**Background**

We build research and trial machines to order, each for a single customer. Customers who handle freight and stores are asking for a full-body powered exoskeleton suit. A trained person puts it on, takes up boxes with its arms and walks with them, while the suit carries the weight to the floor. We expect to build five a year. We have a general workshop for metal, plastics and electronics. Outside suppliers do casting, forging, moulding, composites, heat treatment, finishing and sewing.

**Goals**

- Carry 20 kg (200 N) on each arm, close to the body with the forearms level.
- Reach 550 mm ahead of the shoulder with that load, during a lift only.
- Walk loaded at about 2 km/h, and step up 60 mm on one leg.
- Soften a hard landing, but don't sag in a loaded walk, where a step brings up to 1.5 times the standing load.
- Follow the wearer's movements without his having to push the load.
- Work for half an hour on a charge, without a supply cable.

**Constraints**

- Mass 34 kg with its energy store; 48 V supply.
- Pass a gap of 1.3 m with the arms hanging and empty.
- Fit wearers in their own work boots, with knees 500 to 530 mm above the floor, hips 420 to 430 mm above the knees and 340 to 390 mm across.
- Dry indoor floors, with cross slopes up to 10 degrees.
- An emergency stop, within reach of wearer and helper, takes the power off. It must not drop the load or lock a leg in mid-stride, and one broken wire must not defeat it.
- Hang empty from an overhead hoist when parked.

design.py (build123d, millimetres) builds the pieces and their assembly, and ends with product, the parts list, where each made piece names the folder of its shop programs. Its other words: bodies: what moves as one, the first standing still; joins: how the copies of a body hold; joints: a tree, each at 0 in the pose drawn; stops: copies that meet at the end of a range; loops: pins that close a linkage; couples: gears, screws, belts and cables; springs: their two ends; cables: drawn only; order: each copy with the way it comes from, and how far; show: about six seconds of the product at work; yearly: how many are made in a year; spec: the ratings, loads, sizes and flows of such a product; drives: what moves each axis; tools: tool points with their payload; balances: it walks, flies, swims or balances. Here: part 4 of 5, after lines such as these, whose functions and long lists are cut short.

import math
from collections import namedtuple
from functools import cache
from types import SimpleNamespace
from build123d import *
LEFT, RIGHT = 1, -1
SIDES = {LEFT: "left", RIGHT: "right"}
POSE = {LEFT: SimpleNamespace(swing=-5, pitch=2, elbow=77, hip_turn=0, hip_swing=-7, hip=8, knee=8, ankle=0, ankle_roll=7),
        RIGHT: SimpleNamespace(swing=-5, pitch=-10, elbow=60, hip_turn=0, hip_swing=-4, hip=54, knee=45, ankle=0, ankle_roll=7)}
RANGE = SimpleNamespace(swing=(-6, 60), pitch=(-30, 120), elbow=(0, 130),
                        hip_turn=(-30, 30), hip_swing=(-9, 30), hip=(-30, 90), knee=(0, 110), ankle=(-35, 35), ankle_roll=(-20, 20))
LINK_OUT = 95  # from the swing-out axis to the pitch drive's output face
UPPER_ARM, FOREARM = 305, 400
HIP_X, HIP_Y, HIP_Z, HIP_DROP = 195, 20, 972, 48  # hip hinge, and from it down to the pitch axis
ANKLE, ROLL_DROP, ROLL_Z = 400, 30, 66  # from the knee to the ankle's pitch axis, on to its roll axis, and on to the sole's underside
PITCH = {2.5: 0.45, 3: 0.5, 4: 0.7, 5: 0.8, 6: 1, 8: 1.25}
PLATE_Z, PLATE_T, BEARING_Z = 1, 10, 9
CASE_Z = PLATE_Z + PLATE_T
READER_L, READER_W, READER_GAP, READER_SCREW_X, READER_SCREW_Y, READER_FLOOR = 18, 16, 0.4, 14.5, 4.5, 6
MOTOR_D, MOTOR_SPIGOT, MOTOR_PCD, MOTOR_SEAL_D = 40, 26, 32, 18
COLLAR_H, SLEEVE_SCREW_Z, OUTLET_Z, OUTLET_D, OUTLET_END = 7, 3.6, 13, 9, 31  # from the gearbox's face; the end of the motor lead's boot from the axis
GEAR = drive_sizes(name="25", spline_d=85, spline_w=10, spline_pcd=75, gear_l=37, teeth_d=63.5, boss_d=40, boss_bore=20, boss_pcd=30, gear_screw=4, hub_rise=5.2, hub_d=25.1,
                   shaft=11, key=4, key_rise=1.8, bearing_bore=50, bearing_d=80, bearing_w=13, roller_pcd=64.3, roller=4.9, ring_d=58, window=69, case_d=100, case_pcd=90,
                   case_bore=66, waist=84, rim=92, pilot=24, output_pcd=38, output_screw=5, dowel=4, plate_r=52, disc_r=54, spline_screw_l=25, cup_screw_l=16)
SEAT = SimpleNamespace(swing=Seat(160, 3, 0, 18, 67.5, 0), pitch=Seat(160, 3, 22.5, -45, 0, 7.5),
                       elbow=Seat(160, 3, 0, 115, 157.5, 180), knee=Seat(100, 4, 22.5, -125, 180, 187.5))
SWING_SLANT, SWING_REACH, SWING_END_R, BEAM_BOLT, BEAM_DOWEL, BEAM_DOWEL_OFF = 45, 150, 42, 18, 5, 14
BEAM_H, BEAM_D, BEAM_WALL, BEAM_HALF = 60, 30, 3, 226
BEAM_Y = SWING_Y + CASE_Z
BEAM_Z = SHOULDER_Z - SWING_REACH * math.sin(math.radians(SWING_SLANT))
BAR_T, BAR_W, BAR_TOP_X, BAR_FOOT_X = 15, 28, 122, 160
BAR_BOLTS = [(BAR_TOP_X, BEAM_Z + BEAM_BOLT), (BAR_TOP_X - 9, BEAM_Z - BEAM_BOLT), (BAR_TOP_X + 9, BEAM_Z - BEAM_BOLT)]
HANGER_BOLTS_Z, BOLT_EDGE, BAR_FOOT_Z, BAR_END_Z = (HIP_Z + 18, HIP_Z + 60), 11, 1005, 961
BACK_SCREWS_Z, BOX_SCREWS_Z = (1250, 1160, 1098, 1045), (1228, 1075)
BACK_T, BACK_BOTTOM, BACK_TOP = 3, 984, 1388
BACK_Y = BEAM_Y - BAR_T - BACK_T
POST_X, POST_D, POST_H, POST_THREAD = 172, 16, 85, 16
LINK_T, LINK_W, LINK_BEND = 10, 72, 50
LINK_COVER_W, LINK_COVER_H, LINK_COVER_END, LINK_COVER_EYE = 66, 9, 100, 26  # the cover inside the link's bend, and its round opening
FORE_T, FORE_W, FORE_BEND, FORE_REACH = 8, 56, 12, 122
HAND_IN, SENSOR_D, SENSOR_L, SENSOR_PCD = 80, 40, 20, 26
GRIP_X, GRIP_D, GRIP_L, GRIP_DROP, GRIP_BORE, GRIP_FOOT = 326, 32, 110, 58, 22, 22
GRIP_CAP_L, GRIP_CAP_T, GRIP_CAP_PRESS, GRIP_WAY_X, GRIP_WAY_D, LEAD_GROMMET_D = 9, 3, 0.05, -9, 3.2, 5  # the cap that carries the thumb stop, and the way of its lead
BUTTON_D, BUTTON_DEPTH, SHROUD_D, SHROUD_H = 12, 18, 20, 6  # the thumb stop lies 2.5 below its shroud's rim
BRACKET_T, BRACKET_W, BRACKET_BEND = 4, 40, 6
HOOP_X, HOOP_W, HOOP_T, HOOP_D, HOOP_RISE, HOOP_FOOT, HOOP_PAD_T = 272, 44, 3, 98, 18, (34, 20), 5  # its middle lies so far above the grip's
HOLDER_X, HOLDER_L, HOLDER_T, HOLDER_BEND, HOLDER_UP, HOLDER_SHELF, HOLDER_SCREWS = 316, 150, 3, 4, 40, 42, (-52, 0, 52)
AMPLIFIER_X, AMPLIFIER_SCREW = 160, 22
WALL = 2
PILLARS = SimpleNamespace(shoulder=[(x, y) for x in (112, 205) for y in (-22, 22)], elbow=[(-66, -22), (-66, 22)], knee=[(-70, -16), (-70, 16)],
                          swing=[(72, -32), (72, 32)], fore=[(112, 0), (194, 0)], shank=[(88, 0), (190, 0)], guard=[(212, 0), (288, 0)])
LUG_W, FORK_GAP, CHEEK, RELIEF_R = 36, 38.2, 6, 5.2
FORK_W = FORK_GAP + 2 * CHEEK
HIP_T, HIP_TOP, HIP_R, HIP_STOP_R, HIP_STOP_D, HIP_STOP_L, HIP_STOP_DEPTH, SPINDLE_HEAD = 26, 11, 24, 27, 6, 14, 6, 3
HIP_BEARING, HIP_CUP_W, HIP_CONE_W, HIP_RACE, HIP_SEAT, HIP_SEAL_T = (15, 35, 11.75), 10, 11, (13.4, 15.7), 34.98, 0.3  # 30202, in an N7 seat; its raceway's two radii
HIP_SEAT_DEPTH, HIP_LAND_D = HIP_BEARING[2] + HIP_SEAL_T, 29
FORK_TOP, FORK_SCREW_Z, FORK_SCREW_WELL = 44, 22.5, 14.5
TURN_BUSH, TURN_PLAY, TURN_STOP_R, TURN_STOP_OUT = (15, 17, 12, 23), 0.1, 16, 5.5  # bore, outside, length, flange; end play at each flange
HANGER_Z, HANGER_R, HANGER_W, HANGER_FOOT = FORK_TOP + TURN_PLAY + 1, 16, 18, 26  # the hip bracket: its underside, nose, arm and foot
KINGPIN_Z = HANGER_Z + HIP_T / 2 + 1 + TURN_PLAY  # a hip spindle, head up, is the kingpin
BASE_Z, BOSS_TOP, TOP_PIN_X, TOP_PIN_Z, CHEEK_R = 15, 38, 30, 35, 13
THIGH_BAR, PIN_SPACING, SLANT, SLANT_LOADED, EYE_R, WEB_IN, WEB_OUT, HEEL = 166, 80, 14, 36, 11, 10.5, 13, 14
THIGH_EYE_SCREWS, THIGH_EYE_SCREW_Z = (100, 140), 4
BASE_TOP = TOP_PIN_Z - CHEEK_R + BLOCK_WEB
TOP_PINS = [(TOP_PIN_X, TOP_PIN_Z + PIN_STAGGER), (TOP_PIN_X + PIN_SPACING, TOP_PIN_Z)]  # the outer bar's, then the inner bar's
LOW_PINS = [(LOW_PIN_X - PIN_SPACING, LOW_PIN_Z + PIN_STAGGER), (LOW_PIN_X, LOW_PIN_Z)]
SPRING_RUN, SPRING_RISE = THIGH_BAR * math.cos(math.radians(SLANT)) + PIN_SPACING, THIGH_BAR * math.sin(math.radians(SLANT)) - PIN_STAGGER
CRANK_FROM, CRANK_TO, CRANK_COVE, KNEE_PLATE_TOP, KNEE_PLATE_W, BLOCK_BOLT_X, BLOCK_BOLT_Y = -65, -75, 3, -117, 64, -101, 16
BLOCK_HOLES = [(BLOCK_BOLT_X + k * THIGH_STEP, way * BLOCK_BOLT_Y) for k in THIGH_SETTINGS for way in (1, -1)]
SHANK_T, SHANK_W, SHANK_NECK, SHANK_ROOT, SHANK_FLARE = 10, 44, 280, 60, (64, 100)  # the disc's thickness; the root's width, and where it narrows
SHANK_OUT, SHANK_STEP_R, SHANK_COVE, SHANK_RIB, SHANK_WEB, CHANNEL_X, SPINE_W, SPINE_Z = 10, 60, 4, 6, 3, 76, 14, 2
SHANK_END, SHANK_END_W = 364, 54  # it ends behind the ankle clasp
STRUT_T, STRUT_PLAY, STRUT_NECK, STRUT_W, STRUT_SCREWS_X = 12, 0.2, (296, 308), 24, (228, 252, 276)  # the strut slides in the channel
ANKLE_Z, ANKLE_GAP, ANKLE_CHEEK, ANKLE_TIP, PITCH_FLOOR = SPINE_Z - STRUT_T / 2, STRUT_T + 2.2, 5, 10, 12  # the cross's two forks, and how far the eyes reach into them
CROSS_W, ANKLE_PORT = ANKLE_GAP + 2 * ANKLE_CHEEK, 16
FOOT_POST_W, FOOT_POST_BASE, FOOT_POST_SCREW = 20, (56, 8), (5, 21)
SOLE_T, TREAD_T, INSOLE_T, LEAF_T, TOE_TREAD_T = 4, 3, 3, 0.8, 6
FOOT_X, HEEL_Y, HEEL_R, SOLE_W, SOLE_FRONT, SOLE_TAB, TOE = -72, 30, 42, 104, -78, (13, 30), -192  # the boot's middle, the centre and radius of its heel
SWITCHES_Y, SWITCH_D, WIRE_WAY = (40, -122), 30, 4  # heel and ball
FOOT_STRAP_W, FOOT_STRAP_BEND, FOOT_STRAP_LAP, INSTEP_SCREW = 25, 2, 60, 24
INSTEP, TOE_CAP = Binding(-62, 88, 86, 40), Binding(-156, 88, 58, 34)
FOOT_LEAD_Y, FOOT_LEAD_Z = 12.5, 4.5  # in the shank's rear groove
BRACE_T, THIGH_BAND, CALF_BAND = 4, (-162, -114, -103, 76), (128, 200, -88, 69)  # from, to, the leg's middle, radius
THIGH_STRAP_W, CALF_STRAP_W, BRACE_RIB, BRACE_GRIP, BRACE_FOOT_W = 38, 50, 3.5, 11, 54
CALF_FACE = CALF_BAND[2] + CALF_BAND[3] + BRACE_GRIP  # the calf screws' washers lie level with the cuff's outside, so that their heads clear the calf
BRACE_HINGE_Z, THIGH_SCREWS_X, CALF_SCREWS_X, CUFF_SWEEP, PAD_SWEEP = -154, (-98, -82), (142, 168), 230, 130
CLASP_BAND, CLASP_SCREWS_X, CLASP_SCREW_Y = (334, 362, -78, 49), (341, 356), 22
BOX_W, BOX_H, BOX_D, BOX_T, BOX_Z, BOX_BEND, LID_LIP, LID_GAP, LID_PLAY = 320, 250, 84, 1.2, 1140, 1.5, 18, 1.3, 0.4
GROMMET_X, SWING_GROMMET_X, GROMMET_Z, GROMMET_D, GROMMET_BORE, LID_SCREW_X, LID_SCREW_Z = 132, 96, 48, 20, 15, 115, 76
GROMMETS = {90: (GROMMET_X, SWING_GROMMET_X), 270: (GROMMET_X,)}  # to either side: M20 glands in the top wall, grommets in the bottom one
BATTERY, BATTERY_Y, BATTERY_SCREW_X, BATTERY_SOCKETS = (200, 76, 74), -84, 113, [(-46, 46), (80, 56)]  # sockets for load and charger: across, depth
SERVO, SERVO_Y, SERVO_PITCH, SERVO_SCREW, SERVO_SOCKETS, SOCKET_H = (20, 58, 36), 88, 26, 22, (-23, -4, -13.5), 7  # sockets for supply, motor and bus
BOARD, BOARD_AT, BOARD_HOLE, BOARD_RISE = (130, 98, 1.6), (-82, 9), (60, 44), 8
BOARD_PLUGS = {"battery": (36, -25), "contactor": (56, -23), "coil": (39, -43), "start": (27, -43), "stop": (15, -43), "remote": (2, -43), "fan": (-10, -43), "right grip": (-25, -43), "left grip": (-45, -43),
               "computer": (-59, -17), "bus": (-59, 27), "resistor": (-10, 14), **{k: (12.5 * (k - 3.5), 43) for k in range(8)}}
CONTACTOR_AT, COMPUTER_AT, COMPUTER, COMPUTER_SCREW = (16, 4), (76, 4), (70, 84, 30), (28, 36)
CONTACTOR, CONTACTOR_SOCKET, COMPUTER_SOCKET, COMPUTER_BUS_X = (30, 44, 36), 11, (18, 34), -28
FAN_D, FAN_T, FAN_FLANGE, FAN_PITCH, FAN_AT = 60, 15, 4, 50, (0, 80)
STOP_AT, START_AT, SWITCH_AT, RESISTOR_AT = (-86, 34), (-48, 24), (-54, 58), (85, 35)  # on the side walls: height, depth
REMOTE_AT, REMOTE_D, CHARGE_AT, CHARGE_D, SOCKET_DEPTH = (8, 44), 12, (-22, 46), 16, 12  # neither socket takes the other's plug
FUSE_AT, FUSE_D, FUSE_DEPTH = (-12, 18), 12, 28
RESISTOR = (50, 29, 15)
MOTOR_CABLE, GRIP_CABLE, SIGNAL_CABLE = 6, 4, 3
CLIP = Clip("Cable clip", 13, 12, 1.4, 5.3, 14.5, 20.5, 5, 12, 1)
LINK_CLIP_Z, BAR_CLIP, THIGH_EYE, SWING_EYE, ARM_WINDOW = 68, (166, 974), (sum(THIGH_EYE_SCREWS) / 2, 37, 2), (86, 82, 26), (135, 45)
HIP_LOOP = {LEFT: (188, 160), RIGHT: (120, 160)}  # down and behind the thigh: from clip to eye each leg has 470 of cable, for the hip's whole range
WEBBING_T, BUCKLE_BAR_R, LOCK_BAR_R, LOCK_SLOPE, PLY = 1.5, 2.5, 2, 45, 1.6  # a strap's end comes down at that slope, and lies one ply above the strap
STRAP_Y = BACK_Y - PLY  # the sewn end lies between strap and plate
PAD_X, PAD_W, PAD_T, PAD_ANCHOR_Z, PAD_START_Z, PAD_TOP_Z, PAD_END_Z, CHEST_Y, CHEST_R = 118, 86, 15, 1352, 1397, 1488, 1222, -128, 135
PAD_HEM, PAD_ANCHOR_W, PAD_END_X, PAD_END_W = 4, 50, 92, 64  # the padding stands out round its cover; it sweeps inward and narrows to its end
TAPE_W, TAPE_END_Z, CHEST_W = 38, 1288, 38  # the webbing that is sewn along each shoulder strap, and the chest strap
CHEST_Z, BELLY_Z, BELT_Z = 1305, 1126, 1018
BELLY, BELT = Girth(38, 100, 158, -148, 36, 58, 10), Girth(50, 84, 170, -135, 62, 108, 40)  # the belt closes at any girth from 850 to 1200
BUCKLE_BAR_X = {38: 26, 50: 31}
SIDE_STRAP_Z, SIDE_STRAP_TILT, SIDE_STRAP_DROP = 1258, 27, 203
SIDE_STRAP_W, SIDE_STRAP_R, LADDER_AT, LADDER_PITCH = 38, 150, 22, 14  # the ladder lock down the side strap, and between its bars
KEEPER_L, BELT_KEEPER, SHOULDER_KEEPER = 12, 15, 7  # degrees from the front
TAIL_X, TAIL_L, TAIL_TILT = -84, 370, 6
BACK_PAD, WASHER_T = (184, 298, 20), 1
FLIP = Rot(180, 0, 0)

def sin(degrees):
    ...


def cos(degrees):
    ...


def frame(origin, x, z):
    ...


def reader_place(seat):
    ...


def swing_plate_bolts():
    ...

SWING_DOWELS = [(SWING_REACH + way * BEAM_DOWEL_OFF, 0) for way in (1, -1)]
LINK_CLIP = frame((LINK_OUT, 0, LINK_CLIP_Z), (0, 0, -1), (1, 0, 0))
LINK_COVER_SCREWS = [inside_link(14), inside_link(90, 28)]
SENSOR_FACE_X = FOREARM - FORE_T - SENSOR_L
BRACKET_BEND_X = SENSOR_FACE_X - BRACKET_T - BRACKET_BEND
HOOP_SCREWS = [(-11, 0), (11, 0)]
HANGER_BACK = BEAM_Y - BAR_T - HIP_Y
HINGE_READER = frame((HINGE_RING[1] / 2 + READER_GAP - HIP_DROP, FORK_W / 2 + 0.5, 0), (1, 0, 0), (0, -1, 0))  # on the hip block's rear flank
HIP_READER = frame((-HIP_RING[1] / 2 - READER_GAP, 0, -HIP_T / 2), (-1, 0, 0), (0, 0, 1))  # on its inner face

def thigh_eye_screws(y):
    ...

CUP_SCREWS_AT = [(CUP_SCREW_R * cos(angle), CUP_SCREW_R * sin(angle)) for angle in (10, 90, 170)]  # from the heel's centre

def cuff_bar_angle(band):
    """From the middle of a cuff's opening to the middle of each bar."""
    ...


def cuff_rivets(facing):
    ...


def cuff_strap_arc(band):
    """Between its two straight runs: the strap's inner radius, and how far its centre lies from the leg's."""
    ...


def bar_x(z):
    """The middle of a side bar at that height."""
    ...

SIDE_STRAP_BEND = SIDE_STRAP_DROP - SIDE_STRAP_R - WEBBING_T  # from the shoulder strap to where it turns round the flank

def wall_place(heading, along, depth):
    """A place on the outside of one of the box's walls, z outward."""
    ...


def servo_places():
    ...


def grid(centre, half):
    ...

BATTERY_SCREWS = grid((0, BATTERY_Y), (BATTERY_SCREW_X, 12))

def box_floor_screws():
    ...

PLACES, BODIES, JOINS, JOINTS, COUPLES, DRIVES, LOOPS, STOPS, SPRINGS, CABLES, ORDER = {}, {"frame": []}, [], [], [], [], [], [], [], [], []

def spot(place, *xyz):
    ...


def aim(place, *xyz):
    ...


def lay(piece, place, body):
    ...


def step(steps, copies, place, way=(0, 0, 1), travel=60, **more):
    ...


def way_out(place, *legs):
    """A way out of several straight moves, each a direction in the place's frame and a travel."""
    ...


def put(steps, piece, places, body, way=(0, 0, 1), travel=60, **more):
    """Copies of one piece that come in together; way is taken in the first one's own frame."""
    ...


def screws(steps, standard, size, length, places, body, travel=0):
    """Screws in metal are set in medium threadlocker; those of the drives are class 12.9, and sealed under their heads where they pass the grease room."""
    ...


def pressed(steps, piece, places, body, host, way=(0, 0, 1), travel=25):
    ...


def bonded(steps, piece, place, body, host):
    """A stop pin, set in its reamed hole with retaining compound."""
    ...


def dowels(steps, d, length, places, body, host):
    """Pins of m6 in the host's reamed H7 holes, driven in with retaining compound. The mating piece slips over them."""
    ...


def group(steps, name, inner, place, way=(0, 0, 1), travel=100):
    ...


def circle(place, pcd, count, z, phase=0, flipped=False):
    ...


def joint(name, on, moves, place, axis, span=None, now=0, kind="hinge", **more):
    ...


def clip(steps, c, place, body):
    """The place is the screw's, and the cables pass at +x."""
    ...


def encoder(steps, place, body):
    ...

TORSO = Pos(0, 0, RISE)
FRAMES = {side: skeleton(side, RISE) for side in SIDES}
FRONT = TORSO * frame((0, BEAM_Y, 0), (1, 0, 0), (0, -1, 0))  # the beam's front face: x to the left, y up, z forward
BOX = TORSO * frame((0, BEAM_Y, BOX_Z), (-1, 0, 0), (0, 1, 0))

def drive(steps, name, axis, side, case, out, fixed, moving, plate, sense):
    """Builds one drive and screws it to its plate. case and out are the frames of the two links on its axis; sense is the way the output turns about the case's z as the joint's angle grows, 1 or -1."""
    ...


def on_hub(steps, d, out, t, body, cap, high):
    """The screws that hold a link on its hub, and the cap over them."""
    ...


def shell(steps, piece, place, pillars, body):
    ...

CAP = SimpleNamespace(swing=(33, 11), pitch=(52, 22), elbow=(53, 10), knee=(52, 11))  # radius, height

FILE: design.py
def arm(side):
    f, word = FRAMES[side], SIDES[side]
    link, upper, fore = (f"{word} {body}" for body in ("shoulder link", "upper arm", "forearm"))
    swing, pitch, elbow = (f"{word} {axis}" for axis in ("shoulder swing", "shoulder pitch", "elbow"))
    joint(swing, "frame", link, f.swing, (0, 0, -side), RANGE.swing, POSE[side].swing)
    clear = {swing: 20 - POSE[side].swing}  # the hand passes outside the thigh
    joint(pitch, link, upper, f.upper, (0, 0, -side), RANGE.pitch, POSE[side].pitch, after=clear)
    joint(elbow, upper, fore, f.elbow, (0, 0, -side), RANGE.elbow, POSE[side].elbow, after=clear)

    steps = []
    plate = put(steps, "Swing plate", f.swing, "frame")
    drive(steps, swing, "swing", side, f.swing, f.swing_out, "frame", link, plate, -side)
    dowels(steps, BEAM_DOWEL, 12, [f.swing * Pos(x, y, CASE_Z + BEAM_WALL - 12) for x, y in SWING_DOWELS], "frame", plate)
    shell(steps, "Swing shell", f.swing, PILLARS.swing, "frame")
    put(steps, "Shoulder link", f.link, link, travel=30)
    clip(steps, CLIP, f.link * LINK_CLIP, link)
    put(steps, "Link cover", f.link, link, (-1, 0, 1), 30)
    for place in LINK_COVER_SCREWS:
        screws(steps, "ISO7380", 3, 16, [f.link * place * Pos(0, 0, LINK_COVER_H + 0.5)], link)
    on_hub(steps, GEAR, f.swing_out, LINK_T, link, "Swing cap", CAP.swing[1])

    uppers = []
    plate = put(uppers, "Upper arm plate", f.upper, upper)
    drive(uppers, pitch, "pitch", side, f.upper, f.pitch_out, upper, link, plate, side)
    drive(uppers, elbow, "elbow", side, f.elbow, f.fore, upper, fore, plate, -side)
    shell(uppers, f"{word.title()} upper arm shell", f.upper, PILLARS.shoulder, upper)
    shell(uppers, "Elbow shell", f.elbow, PILLARS.elbow, upper)

    fores, hands = [], []
    put(fores, "Forearm", f.fore * FLIP, fore)
    put(fores, "Bridge amplifier", f.fore * Pos(AMPLIFIER_X, 0, 0), fore)
    screws(fores, "ISO4762", 3, 8, [f.fore * Pos(AMPLIFIER_X + way * AMPLIFIER_SCREW, 0, 2) for way in (1, -1)], fore)
    put(fores, f"{word.title()} forearm shell", f.fore, fore, travel=100)
    screws(fores, "TAPPING", 2.9, 16, [f.fore * Pos(x, y, -FORE_T) * FLIP for x, y in PILLARS.fore], fore)
    put(fores, "Load holder", f.fore * frame((HOLDER_X, side * (FORE_W / 2 - HOLDER_BEND - HOLDER_T), 0), (0, side, 0), (0, 0, 1)), fore)
    screws(fores, "ISO7380", 6, 12, [f.fore * Pos(HOLDER_X + x, 0, HOLDER_T) for x in HOLDER_SCREWS], fore)
    hand = f.fore * frame((0, side * (GRIP_DROP + BRACKET_T), -HAND_IN), (1, 0, 0), (0, -side, 0))  # under the bracket: x along the forearm, z up the grip
    bracket = put(hands, "Grip bracket", hand * Pos(BRACKET_BEND_X, 0, 0), fore)
    pressed(hands, "Lead grommet", [hand * Pos(GRIP_X + GRIP_WAY_X, 0, 0)], fore, bracket)
    sensor = hand * frame((FOREARM - FORE_T, 0, BRACKET_T + GRIP_DROP), (0, 1, 0), (-1, 0, 0))
    put(hands, "Force sensor", sensor, fore, (0, 0, -1))
    screws(hands, "ISO7380", 4, 10, circle(sensor, SENSOR_PCD, 4, SENSOR_L + BRACKET_T, 45), fore)
    grip = put(hands, "Grip", hand * Pos(GRIP_X, 0, BRACKET_T), fore)
    screws(hands, "ISO7380", 8, 20, [hand * Pos(GRIP_X, 0, 0) * FLIP], fore)
    JOINS.append([put(hands, "Grip rubber", hand * Pos(GRIP_X, 0, BRACKET_T + 4), fore, travel=120), grip, "glue"])
    caps, end = [], hand * Pos(GRIP_X, 0, BRACKET_T + GRIP_L)
    JOINS.append([put(caps, "Grip cap", end, fore), grip, "press"])
    put(caps, "Thumb stop", end * Pos(0, 0, GRIP_CAP_T), fore, travel=25)
    put(caps, "Push button nut", end * FLIP, fore, travel=25)
    group(hands, word + " thumb stop", caps, end, travel=30)
    wrist = hand * Pos(HOOP_X, 0, BRACKET_T)
    hoop = put(hands, "Hand hoop", wrist, fore)
    screws(hands, "TAPPING", 2.9, 16, [wrist * Pos(x, y, -BRACKET_T) * FLIP for x, y in HOOP_SCREWS], fore)
    lining = wrist * Pos(0, 0, GRIP_DROP + HOOP_RISE + HOOP_T - HOOP_D / 2) * Rot(0, 0, 90)
    JOINS.append([put(hands, "Wrist pad", lining, fore, (0, 1, 0)), hoop, "glue"])
    group(fores, word + " grip", hands, f.fore, (0, 0, -1), 130)
    screws(fores, "ISO10642", 4, 14, circle(sensor, SENSOR_PCD, 4, -FORE_T, 45, True), fore)
    group(uppers, fore, fores, f.fore, (0, 0, -1), 100)
    on_hub(uppers, GEAR, f.fore, FORE_T, fore, "Elbow cap", CAP.elbow[1])
    group(steps, upper, uppers, f.upper, travel=200)
    on_hub(steps, GEAR, f.pitch_out, LINK_T, link, "Shoulder cap", CAP.pitch[1])
    group(ORDER, word + " arm", steps, f.swing, (0, 0, -1), 200)
    screws(ORDER, "ISO4762", 6, 12, [f.swing * Pos(x, y, CASE_Z + BEAM_WALL) for x, y in swing_plate_bolts()], "frame", BEAM_D)
    post = TORSO * Pos(side * POST_X, BEAM_Y + BEAM_D / 2, BEAM_Z + BEAM_H / 2)
    put(ORDER, "Tether post", post, "frame")
    screws(ORDER, "ISO4762", 6, 16, [post * Pos(0, 0, -BEAM_WALL) * FLIP], "frame", BEAM_H)
    put(ORDER, "Eye bolt", post * Pos(0, 0, POST_H), "frame")


def pinned(steps, place, body, piece="Pivot pin", width=FORK_W):
    """A pin along the place's z, through a fork that is centred on it."""
    put(steps, piece, place * Pos(0, 0, width / 2), body, travel=70)
    put(steps, "E clip", place * Pos(0, 0, -width / 2 - 1.1), body, (0, 1, 0), 15)


def bushed(steps, place, xs, body, host, piece="Pivot bush", width=LUG_W):
    """A bush from either side into each eye of a lug that is centred on the place; the eyes run along its y."""
    for way in (1, -1):
        pressed(steps, piece, [place * frame((x, way * width / 2, 0), (1, 0, 0), (0, way, 0)) for x in xs], body, host, travel=15)


def foot_steps(side, foot):
    """The sole with its post, heel cup, toe leaf, switches and straps. Gives the steps and the post."""
    base, steps = FRAMES[side].sole, []
    middle = base * Pos(FOOT_X, 0, SOLE_T) * Rot(0, 0, 90 - side * 90)  # on the sole under the boot's middle, y rearward
    heel = middle * Pos(0, HEEL_Y, 0)
    sole = put(steps, f"{SIDES[side].title()} sole", base, foot)
    post = put(steps, "Foot post", base, foot)
    bushed(steps, base * Pos(0, 0, ROLL_Z), (0,), foot, post, width=STRUT_T)
    screws(steps, "ISO10642", 4, 12, [base * Pos(x, y, 0) * FLIP for x, y in grid((0, 0), FOOT_POST_SCREW)], foot)
    put(steps, "Heel cup", heel, foot)
    screws(steps, "TAPPING", 2.9, 16, [heel * Pos(x, y, 2.5 - SOLE_T) * FLIP for x, y in CUP_SCREWS_AT], foot)
    leaf = put(steps, "Toe leaf", middle, foot)
    instep, toe = (middle * Pos(0, b.y, z) * Rot(0, 0, 90 - side * 90) * Pos(b.wide / 2 - FOOT_STRAP_BEND, 0, 0) for b, z in ((INSTEP, LEAF_T), (TOE_CAP, -WEBBING_T)))
    for piece, place, host in (("Insole", heel, sole), ("Toe insole", middle * Pos(0, 0, LEAF_T), leaf),
                               ("Foot switch", middle * Pos(0, SWITCHES_Y[0], 0), sole), ("Foot switch", middle * Pos(0, SWITCHES_Y[1], LEAF_T), leaf)):
        JOINS.append([put(steps, piece, place, foot), host, "glue"])
    put(steps, "Instep strap", instep, foot)
    washers = [middle * Pos(way * INSTEP_SCREW, INSTEP.y, LEAF_T + WEBBING_T) for way in (1, -1)]
    put(steps, "Large washer M4", washers, foot, travel=10)
    screws(steps, "ISO7380", 4, 8, [washer * Pos(0, 0, WASHER_T) for washer in washers], foot)
    JOINS.append([put(steps, "Toe strap", toe, foot, in_place="threaded"), leaf, "glue"])
    JOINS.append([put(steps, "Tread", base * (Pos(0, 0, -TREAD_T) if side == LEFT else FLIP), foot, (0, 0, -side)), sole, "glue"])
    JOINS.append([put(steps, "Toe tread", middle * Pos(0, 0, -TOE_TREAD_T), foot, (0, 0, -1)), leaf, "glue"])
    return steps, post


def joint_name(side, axis):
    return f"{SIDES[side]} {'shoulder ' * (axis in ('swing', 'pitch'))}{axis.replace('_', ' ')}"


def one(side, **angles):
    """A move of one side's joints to angles that are counted from the hanging limb."""
    return {joint_name(side, axis): angle - getattr(POSE[side], axis) for axis, angle in angles.items()}


def in_stride(side, axis):
    first = {"hip": 45, "knee": 70} if "ankle" in axis and side == LEFT else {"knee": 100} if axis == "hip" or axis == "hip_swing" and side == LEFT else {}
    if side == RIGHT and "ankle" not in axis:
        first["swing"] = RANGE.swing[1]
    return {"after": one(side, **first)} if first else {}


def free_joint(side, axis, on, moves, place, way, stop):
    """Hips and ankles keep no setting: they swing freely between their stops, moved by the wearer's stride and by the floor under the sole."""
    name, span, now = joint_name(side, axis), getattr(RANGE, axis), getattr(POSE[side], axis)
    joint(name, on, moves, place, way, span, now, holds_by="load", **in_stride(side, axis))
    STOPS.extend({"joint": name, "at": end - now, "between": stop} for end in span)

def leg(side):
    f, word, q = FRAMES[side], SIDES[side], POSE[side]
    swivel, hip, top, outer, inner, tube, rod, thigh, shank, ankle, foot = (f"{word} {body}" for body in (
        "hip fork", "hip block", "thigh head", "outer bar", "inner bar", "spring tube", "spring rod", "thigh", "shank", "ankle cross", "foot"))
    pins = [f.thigh * Pos(x, 0, z) for x, z in TOP_PINS] + [f.knee * Pos(x, 0, z) for x, z in LOW_PINS]
    bars = {outer: f.bar, inner: pins[3] * Rot(0, 180 - SLANT, 0)}
    spring = pins[0] * Rot(0, -math.degrees(math.atan2(SPRING_RISE, SPRING_RUN)), 0)
    from_front = frame((0, 0, 0), (0, 0, side), (0, -side, 0))

    steps, shanks, struts, hips, hangers = [], [], [], [], []
    plate = put(steps, "Upper knee plate", f.knee, thigh)
    low = put(steps, "Lower end block", f.knee, thigh)
    screws(steps, "ISO4762", 5, 20, [f.knee * Pos(x, y, PLATE_Z - PLATE_T) * FLIP for x, y in BLOCK_HOLES if x != BLOCK_BOLT_X], thigh)
    drive(steps, word + " knee", "knee", side, f.knee, f.shank, thigh, shank, plate, side)
    channels, parts = [], {outer: [], inner: []}
    for body, place in bars.items():
        channels.append(put(parts[body], "Thigh bar", place, body))
        bushed(parts[body], place, (0, THIGH_BAR), body, channels[-1])
    step(parts[inner], [lay("Gas spring tube", spring, tube), lay("Gas spring rod", spring, rod)], spring)
    group(steps, inner, parts[inner], bars[inner], (1, 0, 0), 120)
    pinned(steps, pins[3] * from_front, thigh)
    group(steps, outer, parts[outer], f.bar, (0, 0, 1), 60)
    pinned(steps, pins[2] * from_front, thigh)
    head = put(steps, "Upper end block", f.thigh, top, (0, 0, -1))  # pinned in a press that holds the gas spring 3 short of its length
    for place in pins[:2]:
        pinned(steps, place * from_front, top)
    stop_pin = bonded(steps, "Hip stop pin", f.thigh * Pos(HIP_STOP_R, 0, BASE_TOP - 0.5) * FLIP, top, head)
    put(steps, "Thigh cable eye", f.bar * (Location() if side == LEFT else Pos(sum(THIGH_EYE_SCREWS), 0, 0) * Rot(0, 0, 180)), outer, (0, 1, 0), 20)
    screws(steps, "ISO7380", 3, 6, [f.bar * place for place in thigh_eye_screws(side * (LUG_W / 2 + WALL))], outer)
    shell(steps, "Knee shell", f.knee, PILLARS.knee, thigh)

    put(shanks, "Lower knee plate", f.shank, shank)
    strut = put(struts, "Ankle strut", f.shank * Pos(0, 0, ANKLE_Z), shank)
    bushed(struts, f.shank * Pos(0, 0, ANKLE_Z) * Rot(90, 0, 0), (ANKLE,), shank, strut, width=STRUT_T)
    cross_place = f.cross * (Location() if side == LEFT else FLIP)
    cross = put(struts, "Ankle cross", cross_place, ankle, (1, 0, 0), 30)
    pinned(struts, cross_place, ankle, "Ankle pin", CROSS_W)
    group(shanks, word + " strut", struts, f.shank, (0, 0, -1), 40)
    screws(shanks, "ISO7380", 5, 16, [f.shank * Pos(x, 0, SHANK_OUT - 3) for x in STRUT_SCREWS_X], shank)
    put(shanks, f"{word.title()} ankle clasp", f.shank, shank, (0, -side, 0), 60)
    screws(shanks, "TAPPING", 2.9, 16, [f.shank * Pos(x, -side * CLASP_SCREW_Y, SHANK_OUT - 3) for x in CLASP_SCREWS_X], shank)
    put(shanks, f"{word.title()} shin guard", f.shank, shank, path=way_out(f.shank, ((0, 0, 1), 3.2), ((1, 0, 0), 290)))
    put(shanks, "Shank shell", f.shank, shank, travel=100)
    screws(shanks, "ISO7380", 4, 8, [f.shank * Pos(x, y, SHANK_OUT + WALL) for x, y in PILLARS.shank + PILLARS.guard], shank, 20)
    feet, post = foot_steps(side, foot)
    group(shanks, foot, feet, f.shank, (1, 0, 0), 80)
    pinned(shanks, f.roll * frame((0, 0, 0), (side, 0, 0), (0, side, 0)), ankle, "Ankle pin", CROSS_W)
    group(steps, shank, shanks, f.shank, (0, 0, -1), 100)
    on_hub(steps, GEAR, f.shank, SHANK_T, shank, "Knee cap", CAP.knee[1])

    for band, place, body, piece, xs, face, facing in ((CALF_BAND, f.shank, shank, "calf", CALF_SCREWS_X, CALF_FACE, -side), (THIGH_BAND, f.knee, thigh, "thigh", THIGH_SCREWS_X, PLATE_Z - PLATE_T, side)):
        start, end, z, r = band
        brace = put(steps, f"{word.title()} {piece} brace", place, body, (0, 0, -1), 60)
        washers = [place * Pos(x, 0, face - BRACE_GRIP) * FLIP for x in xs]
        put(steps, "Large washer M5", washers, body, travel=20)
        screws(steps, "ISO7380", 5, 30 if body == shank else 20, [washer * Pos(0, 0, WASHER_T) for washer in washers], body, 2 * r)
        centre = place * frame(((start + end) / 2, 0, z), (0, 0, 1), (0, -facing, 0))  # z points to the cuff's open side
        pad = put(steps, f"{piece.title()} pad", centre * Rot(0, PAD_SWEEP / 2, 0) * Pos(0, 0, BRACE_T - r), body, in_place="opened")
        radius, off = cuff_strap_arc(band)
        arc = centre * Pos(0, 0, off)
        strap = put(steps, f"{piece.title()} strap", arc * Rot(0, 180 + cuff_bar_angle(band), 0) * Pos(0, 0, -radius - WEBBING_T), body, in_place="wound")
        JOINS.extend([[pad, brace, "glue"], [strap, brace, "tie"]])
    JOINS.append([put(steps, "Muscle sensor", arc * Rot(0, 180, 0) * Pos(0, 0, -radius) * Rot(0, 0, 90), thigh, travel=20), strap, "glue"])
    for rivet in cuff_rivets(-side):
        pressed(steps, "Cuff rivet", [f.shank * rivet], shank, f"{word.title()} calf brace-1", travel=8)
    hinge = f.shank * Pos(0, 0, BRACE_HINGE_Z) * FLIP
    JOINS.append([put(steps, "Brace insert", hinge, shank, (0, 0, -1), 20), f"{word.title()} calf brace-1", "press"])  # knurled, and melted in
    put(steps, "Brace pivot", hinge, shank, travel=20)

    block_place = f.hip * (Location() if side == LEFT else FLIP)
    block = put(hips, "Hip block", block_place, hip)
    bushed(hips, f.hip, (-HIP_DROP,), hip, block)
    for way in (1, -1):
        place = f.hip * frame((0, 0, way * (HIP_T / 2 - HIP_SEAT_DEPTH)), (1, 0, 0), (0, 0, way))
        rings = [lay("Hip bearing outer ring", place, hip), lay("Hip bearing inner ring", place, top)]
        step(hips, rings, place, travel=20)
        JOINS.append([rings[0], block, "press"])
        put(hips, "Hip seal", place * Pos(0, 0, HIP_BEARING[2]), top, travel=10)
        if way == 1:
            put(hips, "Hip spacer", f.thigh, top, (0, 0, -1), 25)
    spindle = put(hips, "Hip spindle", f.thigh, top, (0, 0, -1))
    JOINS.append([put(hips, "Hip encoder ring", f.thigh * Pos(0, 0, -HIP_T / 2 - SPINDLE_HEAD), top, (0, 0, -1), 15), spindle, "glue"])
    encoder(hips, f.hip * HIP_READER, hip)
    encoder(hips, block_place * HINGE_READER, hip)
    put(hips, "Hip shim", f.thigh * Pos(0, 0, HIP_T / 2), top, travel=20)
    group(steps, hip, hips, f.hip, (0, 0, -1), 40)
    screws(steps, "ISO7380", 8, 16, [f.thigh * Pos(0, 0, BOSS_TOP)], top)

    bracket = put(hangers, "Hip bracket", f.pelvis, "frame")
    bushed(hangers, f.pelvis * Pos(0, 0, HANGER_Z + HIP_T / 2) * Rot(90, 0, 0), (0,), "frame", bracket, "Kingpin bush", HIP_T)
    forks = []
    fork = put(forks, "Hip fork", f.fork, swivel)
    turn_pin = bonded(forks, "Hip stop pin", f.turned * Pos(0, TURN_STOP_R, FORK_TOP + TURN_STOP_OUT - HIP_STOP_L), swivel, fork)
    group(hangers, swivel, forks, f.fork, (0, 0, -1), 60)
    put(hangers, "Hip spindle", f.fork * Pos(0, 0, KINGPIN_Z) * FLIP, swivel, (0, 0, -1))
    screws(hangers, "ISO7380", 8, 16, [f.fork * Pos(0, 0, FORK_SCREW_Z) * FLIP], swivel, 20)
    group(ORDER, word + " hip bracket", hangers, f.pelvis, (0, -1, 0), 60)
    screws(ORDER, "ISO4762", 8, 30, [f.pelvis * frame((0, HANGER_BACK + BAR_T, z - HIP_Z), (1, 0, 0), (0, 1, 0)) for z in HANGER_BOLTS_Z], "frame")
    group(ORDER, word + " leg", steps, f.fork, (0, 0, -1), 60)
    from_rear = f.turned * frame((0, 0, 0), (-1, 0, 0), (0, 1, 0))
    pinned(ORDER, from_rear, swivel)
    JOINS.append([put(ORDER, "Hinge encoder ring", from_rear * Pos(0, 0, FORK_W / 2), swivel, travel=15), fork, "glue"])

    free_joint(side, "hip_turn", "frame", swivel, f.pelvis * Pos(0, 0, KINGPIN_Z), (0, 0, side), [turn_pin, bracket])
    free_joint(side, "hip_swing", swivel, hip, f.fork, (0, -1, 0), [block, fork])
    free_joint(side, "hip", hip, top, f.hip, (0, 0, -side), [stop_pin, block])
    joint(word + " thigh spring", top, outer, pins[0], (0, -1, 0), (SLANT, SLANT_LOADED), SLANT, holds_by="load", **in_stride(side, "spring"))
    joint(word + " inner bar", top, inner, pins[1], (0, -1, 0))
    joint(word + " lower block", outer, thigh, pins[2], (0, 1, 0))
    joint(word + " spring eye", top, tube, pins[0], (0, -1, 0))
    joint(word + " spring stroke", tube, rod, spring, (-1, 0, 0), kind="slide")
    LOOPS.extend({"between": [body, thigh], "at": spot(pins[3], 0, 0, 0), "axis": aim(pins[3], 0, 1, 0)} for body in (inner, rod))
    joint(word + " knee", thigh, shank, f.knee, (0, 0, side), RANGE.knee, q.knee)
    free_joint(side, "ankle", shank, ankle, f.cross, (0, 0, -side), [cross, strut])
    free_joint(side, "ankle_roll", ankle, foot, f.roll, (0, -1, 0), [post, cross])
    STOPS.extend([{"joint": word + " thigh spring", "at": 0, "between": channels}, {"joint": word + " thigh spring", "at": SLANT_LOADED - SLANT, "between": [channels[1], low]}])


def back_frame():
    beam = put(ORDER, "Shoulder beam", TORSO * Pos(0, BEAM_Y, BEAM_Z), "frame")
    for side in SIDES:
        put(ORDER, "Side bar", FRONT * (Location() if side == LEFT else Pos(0, 0, BAR_T) * Rot(0, 180, 0)), "frame", (0, 0, side))
        screws(ORDER, "ISO4762", 8, 16, [FRONT * Pos(side * x, z, -BEAM_WALL) * FLIP for x, z in BAR_BOLTS], "frame", BEAM_D)
        clip(ORDER, CLIP, FRONT * frame((side * BAR_CLIP[0], BAR_CLIP[1], 0), (-side, 0, 0), (0, 0, -1)), "frame")
        JOINS.append([put(ORDER, "Tube plug", TORSO * frame((side * BEAM_HALF, BEAM_Y + BEAM_D / 2, BEAM_Z), (0, 1, 0), (side, 0, 0)), "frame", travel=12), beam, "press"])
    put(ORDER, "Back plate", FRONT * Pos(0, 0, BAR_T), "frame", travel=100)
    screws(ORDER, "ISO7380", 5, 12, [FRONT * Pos(side * bar_x(z), z, BAR_T + BACK_T) for side in SIDES for z in BACK_SCREWS_Z], "frame")


def back_box():
    steps, floor = [], BOX * Pos(0, 0, BOX_T)
    box = put(steps, "Back box", BOX, "frame")
    inside = Pos(0, 0, -BOX_T) * FLIP
    pressed(steps, "Board standoff", [BOX * Pos(x, y, 0) for x, y in grid(BOARD_AT, BOARD_HOLE)], "frame", box, (0, 0, -1))
    pressed(steps, "Clinch nut M3", [BOX * Pos(x, y, 0) * FLIP for x, y in BATTERY_SCREWS], "frame", box)
    lid_screws = [[BOX * wall_place(heading, side * LID_SCREW_X, LID_SCREW_Z) for side in SIDES] for heading in GROMMETS]
    for places in lid_screws:
        pressed(steps, "Clinch nut M3", [place * inside for place in places], "frame", box)
    top, bottom = ([BOX * wall_place(heading, side * x, GROMMET_Z) for side in SIDES for x in xs] for heading, xs in GROMMETS.items())
    put(steps, "Cable gland", top, "frame", travel=15)
    put(steps, "Gland nut", [place * inside for place in top], "frame", travel=15)
    JOINS.extend([ring, box, "snap"] for ring in put(steps, "Grommet", bottom, "frame", travel=10))
    first, *arms, last = (floor * Pos(x, y, 0) for x, y in servo_places())
    put(steps, "Servo drive", arms, "frame", travel=100)
    put(steps, "Knee servo drive", [first, last], "frame", travel=100)
    put(steps, "Control computer", floor * Pos(*COMPUTER_AT, 0), "frame", travel=100)
    put(steps, "Contactor", floor * Pos(*CONTACTOR_AT, 0), "frame", travel=100)
    screws(steps, "ISO7380", 3, 6, [BOX * Pos(x, y, 0) * FLIP for x, y in box_floor_screws()], "frame")
    put(steps, "Power board", BOX * Pos(*BOARD_AT, BOARD_RISE), "frame", travel=100)
    screws(steps, "ISO7380", 3, 6, [BOX * Pos(x, y, BOARD_RISE + BOARD[2]) for x, y in grid(BOARD_AT, BOARD_HOLE)], "frame")
    resistor = BOX * wall_place(180, -RESISTOR_AT[0], RESISTOR_AT[1])
    put(steps, "Braking resistor", resistor * inside, "frame", travel=5)
    screws(steps, "ISO7380", 3, 6, [resistor * Pos(way * 18, 0, 0) for way in (1, -1)], "frame")
    for piece, nut, at in (("Stop button", "Stop button nut", STOP_AT), ("Start button", "Push button nut", START_AT), ("Charge fuse", "Socket nut", FUSE_AT),
                           ("Panel socket", "Socket nut", REMOTE_AT), ("Charge socket", "Charge socket nut", CHARGE_AT)):
        put(steps, piece, BOX * wall_place(0, *at), "frame", travel=35)
        put(steps, nut, BOX * wall_place(0, *at) * inside, "frame", travel=30)
    put(steps, "Bridging plug", BOX * wall_place(0, *REMOTE_AT), "frame", travel=15)
    put(steps, "Socket cap", BOX * wall_place(0, *CHARGE_AT), "frame", travel=15)
    put(steps, "Main switch", BOX * wall_place(0, *SWITCH_AT) * Pos(0, 0, -BOX_T), "frame", (0, 0, -1), 25)
    put(steps, "Switch nut", BOX * wall_place(0, *SWITCH_AT), "frame", travel=25)
    put(steps, "Battery", floor * Pos(0, BATTERY_Y, 0), "frame", travel=100)
    put(steps, "Battery clamp", floor * Pos(0, BATTERY_Y, BATTERY[2] + BOX_T) * FLIP, "frame", (0, 0, -1), 100)
    screws(steps, "ISO7380", 3, 5, [floor * Pos(x, y, BOX_T) for x, y in BATTERY_SCREWS], "frame")
    group(ORDER, "back box", steps, BOX)
    screws(ORDER, "ISO4762", 5, 12, [floor * Pos(side * bar_x(z), z - BOX_Z, 0) for side in SIDES for z in BOX_SCREWS_Z], "frame", BOX_D)
    steps, lid = [], BOX * Pos(0, 0, BOX_D + LID_GAP + BOX_T) * Rot(0, 180, 0)
    put(steps, "Box lid", lid, "frame")
    put(steps, "Fan", lid * Pos(*FAN_AT, BOX_T), "frame")
    corners = grid(FAN_AT, (FAN_PITCH / 2, FAN_PITCH / 2))
    for x, y in corners:
        put(steps, "Lock nut M4", lid * Pos(x, y, BOX_T + FAN_FLANGE), "frame", (x - FAN_AT[0], y - FAN_AT[1], 0), 15)
    screws(steps, "ISO7380", 4, 12, [lid * Pos(x, y, 0) * FLIP for x, y in corners], "frame")
    group(ORDER, "box lid", steps, BOX)
    for places in lid_screws:
        screws(ORDER, "ISO7380", 3, 5, [place * Pos(0, 0, LID_PLAY + BOX_T) for place in places], "frame")


def harness():
    """Straps and pads are limp, and are laid round the wearer: "wound" and "opened" stand for that"""
    plate, face = "Back plate-1", FRONT * Pos(0, 0, BEAM_Y - STRAP_Y)
    chest = TORSO * frame((0, CHEST_Y, 0), (1, 0, 0), (0, -1, 0))
    straps = {width: [] for width in BUCKLE_BAR_X}  # each buckle is captive in the loops of its two straps, which are drawn through it
    for width, z, y in ((CHEST_W, CHEST_Z, CHEST_Y - 2 * WEBBING_T), (38, BELLY_Z, BELLY.front), (50, BELT_Z, BELT.front)):
        place = TORSO * frame((0, y - BUCKLE_BAR_R, z), (1, 0, 0), (0, -1, 0))
        step(ORDER, [lay(f"Buckle {width} {half}", place, "frame") for half in ("plug", "socket")], place)
    for side in SIDES:
        turn = Rot(0, 0, 90 - side * 90)
        flank = BELT.front_r + WEBBING_T
        belt_bend = TORSO * frame((side * (BELT.side - flank), BELT.front + flank, BELT_Z), (1, 0, 0), (0, -1, 0))
        belt_keeper = put(ORDER, "Belt keeper", belt_bend * Rot(0, side * BELT_KEEPER, 0) * Pos(0, 0, flank + PLY), "frame")
        chest_bend = chest * Pos(side * PAD_X, PAD_TOP_Z - CHEST_R, -CHEST_R) * Rot(0, 0, 90)
        word, over = SIDES[side].title(), face * Pos(side * PAD_X, PAD_START_Z, 0) * Rot(0, 0, 90)
        pad = put(ORDER, word + " shoulder strap", over, "frame", in_place="wound")
        JOINS.append([put(ORDER, word + " shoulder pad", over * Pos(0, 0, WEBBING_T), "frame", in_place="opened"), pad, "glue"])
        crest = TORSO * frame((side * PAD_X, CHEST_Y + CHEST_R, PAD_TOP_Z + WEBBING_T), (0, -1, 0), (0, 0, -1))
        tape = put(ORDER, "Shoulder tape", crest, "frame", (1, 0, -1), 20)
        shoulder_keeper = put(ORDER, "Shoulder keeper", chest_bend * Rot(0, SHOULDER_KEEPER, 0) * Pos(0, 0, CHEST_R + WEBBING_T), "frame", travel=20)
        for name, girth, z in (("Belly strap", BELLY, BELLY_Z), ("Waist belt", BELT, BELT_Z)):
            start = face * Pos(side * (girth.side - girth.back_r - WEBBING_T), z, 0) * turn
            straps[girth.width].append(put(ORDER, name, start, "frame", in_place="wound"))
        JOINS.append([put(ORDER, "Hip pad", start * Pos(0, 0, WEBBING_T), "frame", in_place="opened"), straps[50][-1], "glue"])
        JOINS.extend([[straps[50][-1], belt_keeper, "sew"], [tape, pad, "sew"], [tape, shoulder_keeper, "sew"]])
        down = chest * Pos(side * PAD_END_X, SIDE_STRAP_Z, 0) * Rot(0, 0, side * SIDE_STRAP_TILT - 90)
        lock = put(ORDER, "Ladder lock", down * Pos(LADDER_AT, 0, WEBBING_T + BUCKLE_BAR_R), "frame", travel=20)
        tab = put(ORDER, "Lock tab", down * Pos(LADDER_AT - LADDER_PITCH, 0, 0), "frame", in_place="wound")
        strap = put(ORDER, "Side strap", down * Pos(SIDE_STRAP_BEND, 0, WEBBING_T) * FLIP, "frame", in_place="wound")
        JOINS.extend([[tab, pad, "sew"], [tab, lock, "sew"], [strap, lock, "tie"]])
        JOINS.extend([loop, plate, "tie"] for loop in (pad, straps[BELLY.width][-1], straps[BELT.width][-1], strap))  # a sewn loop round each bar
        across_chest = chest * Pos(side * BUCKLE_BAR_X[CHEST_W], CHEST_Z, WEBBING_T) * turn * Rot(0, 0, 180)
        JOINS.append([put(ORDER, "Chest strap", across_chest, "frame", in_place="wound"), tape, "sew"])
    JOINS.append([put(ORDER, "Back pad", face * Pos(0, 0, -PLY), "frame", travel=30), plate, "glue"])
    # The long tail is sewn to the belly strap's free end alone, and draws it through the buckle
    tail = TORSO * frame((TAIL_X, BELLY.front - PLY, BELLY_Z + BELLY.width / 2 - 2), (-sin(TAIL_TILT), 0, cos(TAIL_TILT)), (0, -1, 0))
    JOINS.append([put(ORDER, "Strap tail", tail, "frame", travel=20), straps[38][-1], "sew"])


back_frame()
for each in SIDES:
    leg(each)
for each in SIDES:
    arm(each)
back_box()
harness()


# ---------------------------------------------------------------- cables

def corners(body, place, *points, side=1):
    """Corners of a cable's way on one body; y is counted toward the rear on either side."""
    return [(body, (place * Pos(x, side * y, z)).position) for x, y, z in points]


def cable(d, way):
    """Straight runs from corner to corner, with bends as wide as the runs allow."""
    points, last = [p for _, p in way], len(way) - 1
    runs = [b - a for a, b in zip(points, points[1:])]
    turn = [0, *(math.tan(math.radians(a.get_angle(b)) / 2) + 0.01 for a, b in zip(runs, runs[1:])), 0]
    through = [(way[0][0], points[0], runs[0])]
    for k in range(1, last):
        cut = min(runs[j].length * turn[k] / (turn[j] + turn[j + 1]) for j in (k - 1, k))
        for run, sense in ((runs[k - 1], -1), (runs[k], 1)):
            at = points[k] + run.normalized() * sense * min(cut, 8 * d * turn[k] + 4)
            if min((at - other).length for other in (through[-1][1], points[last])) > 1:
                through.append((way[k][0], at, run))
    through.append((way[last][0], points[last], runs[-1]))
    CABLES.append({"d": d, "finish": "black rubber", "through": [[body, [round(v, 2) for v in at], [round(v, 4) for v in run.normalized()]] for body, at, run in through]})


ARM_LANES = [(0, 3.1), (0, -3.1), (4.3, 1.55), (4.3, -1.55), (-4.1, 0)]  # two motor cables and three leads
LEG_LANES = [(0, 1.9), (2.7, -2), (-2.7, -2), (0, -3.3)]  # one motor cable and three leads
HIP_LANES = [(4.6, 1), (-4.6, 1)]  # the hip readers' leads leave them below the clip


def lanes(trunk, side, offsets):
    """Cables side by side along a trunk."""
    points, normal, found = [p for _, p in trunk], Vector(side, 0, 0), []
    for k, (body, at) in enumerate(trunk):
        along = sum(((b - a).normalized() for a, b in zip(points[max(k - 1, 0):k + 1], points[max(k, 1):k + 2])), Vector()).normalized()
        normal = (normal - along * normal.dot(along)).normalized()
        found.append([(body, at + normal * u + along.cross(normal) * side * v) for u, v in offsets])
    return [list(lane) for lane in zip(*found)]


def in_box(*points):
    return corners("frame", BOX, *points)


def rising(x, y, z, top, lean=0):
    """Out of a socket in the box."""
    return in_box((x, y, z), (x, y + lean, top))


def from_board(plug, top):
    return rising(BOARD_AT[0] + BOARD_PLUGS[plug][0], BOARD_AT[1] + BOARD_PLUGS[plug][1], BOARD_RISE + BOARD[2], top)


def from_servo(side, k, lean=0, top=67):
    return rising(-side * (k + 0.5) * SERVO_PITCH, SERVO_Y + SERVO_SOCKETS[1], BOX_T + SERVO[2] + SOCKET_H, top, lean)


def from_computer(side, up, k):
    return rising(COMPUTER_AT[0] - side * COMPUTER_SOCKET[0] + 4 * (k - 2), COMPUTER_AT[1] + up * COMPUTER_SOCKET[1], BOX_T + COMPUTER[2] + SOCKET_H, 64 + 3.1 * k)


def to_motor(body, case, seat):
    return corners(body, case * Rot(0, 0, seat.outlet) * Pos(OUTLET_END, 0, GEAR.motor_z + OUTLET_Z), (11, 0, 0), (0, 0, 0))


def to_reader(body, case, seat, out=9.5):
    return corners(body, case * reader_place(seat) * Pos(READER_L, 0, -2.3), (out, 0, 26), (out, 0, 0), (0, 0, 0))

def arm_cables(side):
    f, word, x, top = FRAMES[side], SIDES[side], -side * GROMMET_X, BOX_H / 2
    link, upper, fore = (f"{word} {body}" for body in ("shoulder link", "upper arm", "forearm"))

    def on(body, place, *points):
        return corners(body, place, *points, side=side)

    near = -side * SWING_GROMMET_X
    cable(MOTOR_CABLE, from_servo(side, 1, 1, 71) + in_box(*[(near, y, GROMMET_Z + 1.6) for y in (88, top + 26, top + 52)]) + on("frame", f.swing, (150, 14, 50), (78, 0, 50)) + to_motor("frame", f.swing, SEAT.swing))
    cable(SIGNAL_CABLE, from_computer(side, 1, 3) + in_box((near, 62, GROMMET_Z + 4), *[(near, y, GROMMET_Z - 3) for y in (95, top + 26, top + 46)]) + on("frame", f.swing, (150, 20, 46))
          + corners("frame", f.swing, (95, 14, 42), (62, 14, 34), (48, 40, 34)) + to_reader("frame", f.swing, SEAT.swing, 17))

    eye_x, eye_z, slope = SWING_EYE
    clip_x, clip_z, (window_x, window_z) = LINK_OUT + CLIP.bore / 2 + CLIP.t, LINK_CLIP_Z - CLIP.reach, ARM_WINDOW
    elbow_motor, pitch_motor, pitch_reader, elbow_reader, grip = lanes(
        in_box((x, 76, GROMMET_Z + 5), (x, top - 16, GROMMET_Z), (x, top + 34, GROMMET_Z), (x, top + 52, GROMMET_Z))
        + on("frame", f.swing, *[(eye_x + s * cos(slope), 0, eye_z - s * sin(slope)) for s in (36, -22)], (25, -42, 110), (-78, -66, 112))
        + on(link, f.link, (clip_x + 2, 60, -10), (clip_x, 56, clip_z), (clip_x, -70, clip_z), (clip_x - 2, -225, clip_z - 25))
        + on(upper, f.upper, (235, 90, 70), (window_x + 4, 92, window_z), (window_x, 2, window_z)), side, ARM_LANES)
    cable(MOTOR_CABLE, from_servo(side, 0, -2) + elbow_motor + on(upper, f.upper, (228, 0, 56)) + to_motor(upper, f.elbow, SEAT.elbow))
    cable(MOTOR_CABLE, from_servo(side, 2) + pitch_motor + on(upper, f.upper, (84, 0, 64)) + to_motor(upper, f.upper, SEAT.pitch))
    cable(SIGNAL_CABLE, from_computer(side, 1, 0) + pitch_reader + to_reader(upper, f.upper, SEAT.pitch))
    cable(SIGNAL_CABLE, from_computer(side, 1, 1) + elbow_reader + on(upper, f.upper, (240, 0, 34)) + to_reader(upper, f.elbow, SEAT.elbow))
    cable(GRIP_CABLE, from_board(word + " grip", 81) + in_box(*[(100, 18, 81)] * (side == RIGHT)) + grip + on(upper, f.upper, (216, 0, 26), (220, 0, -23), (UPPER_ARM + 8, 12, -23))
          + on(fore, f.fore, (78, 0, -23), (82, 4, 12), (104, 10, 12), (AMPLIFIER_X - AMPLIFIER_SCREW + 4.5, 10, 12)))
    cable(SIGNAL_CABLE, on(fore, f.fore, (AMPLIFIER_X, 6, 0), (AMPLIFIER_X, 6, -11), (SENSOR_FACE_X + 10, 6, -11), (SENSOR_FACE_X + 10, 0, SENSOR_D / 2 - HAND_IN)))
    button, way = GRIP_DROP - GRIP_L - GRIP_CAP_T + BUTTON_DEPTH, GRIP_X + GRIP_WAY_X
    cable(2.5, on(fore, f.fore, (GRIP_X, button, -HAND_IN), (GRIP_X, button + 20, -HAND_IN), *[(way, y, -HAND_IN) for y in (20, GRIP_DROP + BRACKET_T, GRIP_DROP + 16)], (HOOP_X + 12, GRIP_DROP + 16, -42),
                  (HOOP_X - 24, 30, -11), (HOOP_X - 60, 10, -11), (AMPLIFIER_X, 10, -11), (AMPLIFIER_X, 10, 0)))


def leg_cables(side):
    f, word, x = FRAMES[side], SIDES[side], -side * GROMMET_X
    hip, bar, thigh, shank, foot = (f"{word} {body}" for body in ("hip block", "outer bar", "thigh", "shank", "foot"))

    def on(body, place, *points):
        return corners(body, place, *points, side=side)

    clip_x, clip_y = side * (BAR_CLIP[0] - CLIP.reach), BEAM_Y + CLIP.bore / 2 + CLIP.t
    eye, beside, under = THIGH_EYE
    trunk = (in_box((x, 50, 66), (x, -70, 62), (x, -100, GROMMET_Z), (x, -BOX_H / 2 - 16, GROMMET_Z))
             + corners("frame", TORSO, *[(clip_x, clip_y, BAR_CLIP[1] + z) for z in (22, 5, -8, -60)]))
    hinge, pitch = lanes(trunk[:-1] + corners("frame", TORSO, (clip_x, clip_y, HIP_Z - 32), (clip_x + side * 14, BACK_Y - 16, HIP_Z - 32)), side, HIP_LANES)
    cable(SIGNAL_CABLE, from_computer(side, -1, 3) + hinge + on(hip, f.hip, (-2, 70, 0), *[(HINGE_READER.position.X + READER_L + out, HINGE_READER.position.Y + 2.3, 0) for out in (17, 0)]))
    cable(SIGNAL_CABLE, from_computer(side, -1, 4) + pitch + corners("frame", f.pelvis, (-side * 22, 60, -2))
          + on(hip, f.hip, (-HIP_DROP, 24, -21), (-HIP_DROP, 0, -17), (HIP_READER.position.X - READER_L, 0, HIP_READER.position.Z - 2.3)))
    motor, reader, muscle, sole = lanes(
        trunk + on(f"{word} thigh head", f.thigh, (*HIP_LOOP[side], -5), (HIP_LOOP[side][0], 95, 40)) + on(bar, f.bar, (eye - 45, 88, under), (eye - 45, beside + 1, under), (eye + 20, beside, under)), side, LEG_LANES)
    mouth = on(thigh, f.knee, (-200, 38, 16), (-150, 16, 36))
    cable(MOTOR_CABLE, from_servo(side, 3) + motor + mouth + on(thigh, f.knee, (-92, 0, 36)) + to_motor(thigh, f.knee, SEAT.knee))
    cable(SIGNAL_CABLE, from_computer(side, -1, 0) + reader + on(thigh, f.knee, (-200, 44, 16), (-150, 23, 35), (-95, 10, 30)) + to_reader(thigh, f.knee, SEAT.knee))
    start, end, z, r = THIGH_BAND
    round_thigh = [(start - 14, -(r + 1) * sin(a), z + (r + 1) * cos(a)) for a in (-27, 15, 50)]
    front = 4 - sum(cuff_strap_arc(THIGH_BAND))
    cable(SIGNAL_CABLE, from_computer(side, -1, 1) + muscle + on(thigh, f.knee, *round_thigh, (start - 14, front, z), ((start + end) / 2 - 15, front, z)))
    (heel, ball), y, z, sunk, arch = SWITCHES_Y, FOOT_LEAD_Y, FOOT_LEAD_Z, SOLE_T + 1.05, INSTEP.y + 16
    beside_boot = FOOT_X + HEEL_R + 12
    cable(2, from_computer(side, -1, 2) + sole + on(thigh, f.knee, (-170, 33, -10), (-120, 32, -26), (-64, 32, -27), (6, 10, -27))
          + on(shank, f.shank, (66, 10, -27), (98, y, z), (SHANK_END + 2, y, z), (ANKLE - 14, 22, -8))
          + on(foot, f.sole, (-22, 34, ROLL_Z), (beside_boot, 12, 24), (beside_boot, -6, sunk), (beside_boot, arch, sunk), (FOOT_X + 12, arch, sunk),
               (FOOT_X + 1.6, arch, sunk), (FOOT_X + 1.6, arch + 10, sunk), (FOOT_X + 1.6, heel - SWITCH_D / 2, sunk)))
    low, on_leaf, on_strap = (SOLE_T + 0.55 + rise for rise in (0, LEAF_T, LEAF_T + WEBBING_T + 0.4))
    for x in (FOOT_X - 1.3, FOOT_X - 0.2):  # out to the switch under the ball, and back
        cable(1, on(foot, f.sole, (x, heel - SWITCH_D / 2, low), (x, arch + 10, low), (x, arch, on_strap), (x, SOLE_FRONT, on_strap), (x, SOLE_FRONT - 8, on_leaf), (x, ball + SWITCH_D / 2, on_leaf)))


def box_cables():
    def to_wall(at, inset, run=18):
        return in_box((BOX_W / 2 - inset - run, *at), (BOX_W / 2 - inset, *at))

    battery, charge = ((x, BATTERY_Y + BATTERY[1] / 2 + SOCKET_H, BOX_T + z) for x, z in BATTERY_SOCKETS)
    cable(8, from_board("battery", battery[2]) + in_box(battery))
    (x, y, z), lugs = charge, [(FUSE_AT[0], FUSE_AT[1] + way * 2.5) for way in (-1, 1)]
    plus, minus = ((CHARGE_AT[0], CHARGE_AT[1] + way * 3.8) for way in (-1, 1))
    cable(2.5, in_box((x + 3, y, z), (x + 3, CHARGE_AT[0], z)) + to_wall(minus, SOCKET_DEPTH))
    cable(2.5, in_box((x - 3, y, z), (x - 3, -4, z), (116, -4, z - 6)) + to_wall(lugs[0], FUSE_DEPTH))
    cable(2.5, to_wall(lugs[1], FUSE_DEPTH, 12)[::-1] + to_wall(plus, SOCKET_DEPTH, 28))
    cable(2.5, in_box((BATTERY[0] / 2 + SOCKET_H, *SWITCH_AT), (BOX_W / 2 - BOX_T - 9.7, *SWITCH_AT)))
    for plug, way, d, top in (("contactor", 1, 8, 70), ("coil", -1, 3, 56)):
        cable(d, from_board(plug, top) + rising(CONTACTOR_AT[0], CONTACTOR_AT[1] + way * CONTACTOR_SOCKET, BOX_T + CONTACTOR[2] + SOCKET_H, top)[::-1])
    for k, (x, y) in enumerate(servo_places()):
        cable(5, from_board(k, 66) + rising(x, y + SERVO_SOCKETS[0], BOX_T + SERVO[2] + SOCKET_H, 66, 7)[::-1])
    bus = [(x, y + SERVO_SOCKETS[2], BOX_T + SERVO[2] + SOCKET_H + 1.5) for x, y in servo_places()]
    cable(3, from_board("bus", bus[0][2]) + in_box((bus[0][0] - 22, *bus[0][1:]), *bus))
    cable(4, from_board("computer", 76) + rising(COMPUTER_AT[0] + COMPUTER_BUS_X, COMPUTER_AT[1], BOX_T + COMPUTER[2] + SOCKET_H, 76)[::-1])
    cable(3, from_board("stop", 76) + in_box((114, -36, 76)) + to_wall(STOP_AT, 28))
    cable(3, from_board("start", 66) + in_box((-20, -41, 66), (104, -41, 66)) + to_wall(START_AT, BUTTON_DEPTH))
    cable(3, from_board("remote", 81) + in_box((112, -8, 79)) + to_wall(REMOTE_AT, SOCKET_DEPTH))
    fan = BOX_D + LID_GAP - FAN_T / 2
    cable(2.5, from_board("fan", fan) + in_box((-60, FAN_AT[1] - 16, fan), (-FAN_D / 2, FAN_AT[1] - 16, fan)))
    resistor = BOX_T + RESISTOR[2] / 2 - BOX_W / 2
    cable(3, from_board("resistor", RESISTOR_AT[1]) + in_box((resistor, 14, RESISTOR_AT[1]), (resistor, RESISTOR_AT[0] - RESISTOR[0] / 2, RESISTOR_AT[1])))


box_cables()
for each in SIDES:
    arm_cables(each)
    leg_cables(each)


# ---------------------------------------------------------------- the product

AL7075, AL6061, AL5052 = "aluminium 7075-T6", "aluminium 6061-T6", "aluminium 5052-H32"
BLACK, RED, CLEAR_ANODISED = "#1c1c1e anodised aluminium", "#c8281e anodised aluminium", "aluminium"
SHELL, WEBBING, PADDING, BINDING = "#26262a plastic", "black fabric", "#2c2c30 fabric", "#5c4a28 fabric"
HIP_ROLLERS, COMPOSITE = "taper roller bearing 30202, 15 x 35 x 11.75", "mild steel strip with sintered bronze and PTFE lining"
BEARING_25 = "crossed roller bearing 50 x 80 x 13, split outer ring, 20.9 kN, with a lip seal on each side"
ARM_GEAR = "strain wave reducer, cup component set 25, 160 to 1, 67 N m"
KNEE_GEAR = "strain wave reducer, cup component set 25, 100 to 1, 67 N m"
MOTOR = "brushless servo motor 48 V {} W, 0.24 N m, {} rpm, with planetary gearbox {} to 1, encoder, {}shaft 11, own lead with keyed plugs"
ARM_MOTOR, KNEE_MOTOR = MOTOR.format(200, 8000, SEAT.elbow.stage, "spring brake 48 V 0.6 N m, "), MOTOR.format(340, 13500, SEAT.knee.stage, "")
GAS_SPRING = "gas spring-damper with eyes 14/28, stroke 20, with extension to length 246 (243 as fitted), 2500 N"
BUCKLE = "quick-release harness buckle for {} mm webbing, a ladder lock on each half".format


def made(name, material, finish):
    return {"folder": name.lower().replace(" ", "_"), "material": material, "finish": finish}


def bought(name, material, finish, grams, threads=()):
    return {"bought": name, "material": material, "finish": finish, "grams": grams, **({"threads": threads} if threads else {})}


def thread(d, start, end, male=False, pitch=None):
    return {"male": male, "d": d, "pitch": pitch or PITCH[d], "from": list(start), "to": list(end)}


def floor_threads(places):
    return [thread(3, (x, y, 0), (x, y, 6)) for x, y in places]


def shaft_thread(d):
    end = 0.2 - 7 - d.spline_w - d.hub_rise
    return [thread(3, (0, 0, end), (0, 0, end + 9))]


def socket_threads(d):
    return [thread(d, (0, 0, 0), (0, 0, -SOCKET_DEPTH), True, 1), thread(d, (0, 0, 1.5), (0, 0, 7), True, 1)]


def square(pcd):
    return grid((0, 0), (pcd / 2 * cos(45),) * 2)


GEARBOX_THREADS = floor_threads(square(MOTOR_PCD))
BUTTON_THREADS = [thread(BUTTON_D, (0, 0, 0), (0, 0, -12), True, 0.75)]
SENSOR_THREADS = [thread(4, (x, y, z), (x, y, abs(z - 7.5))) for x, y in square(SENSOR_PCD) for z in (0, SENSOR_L)]
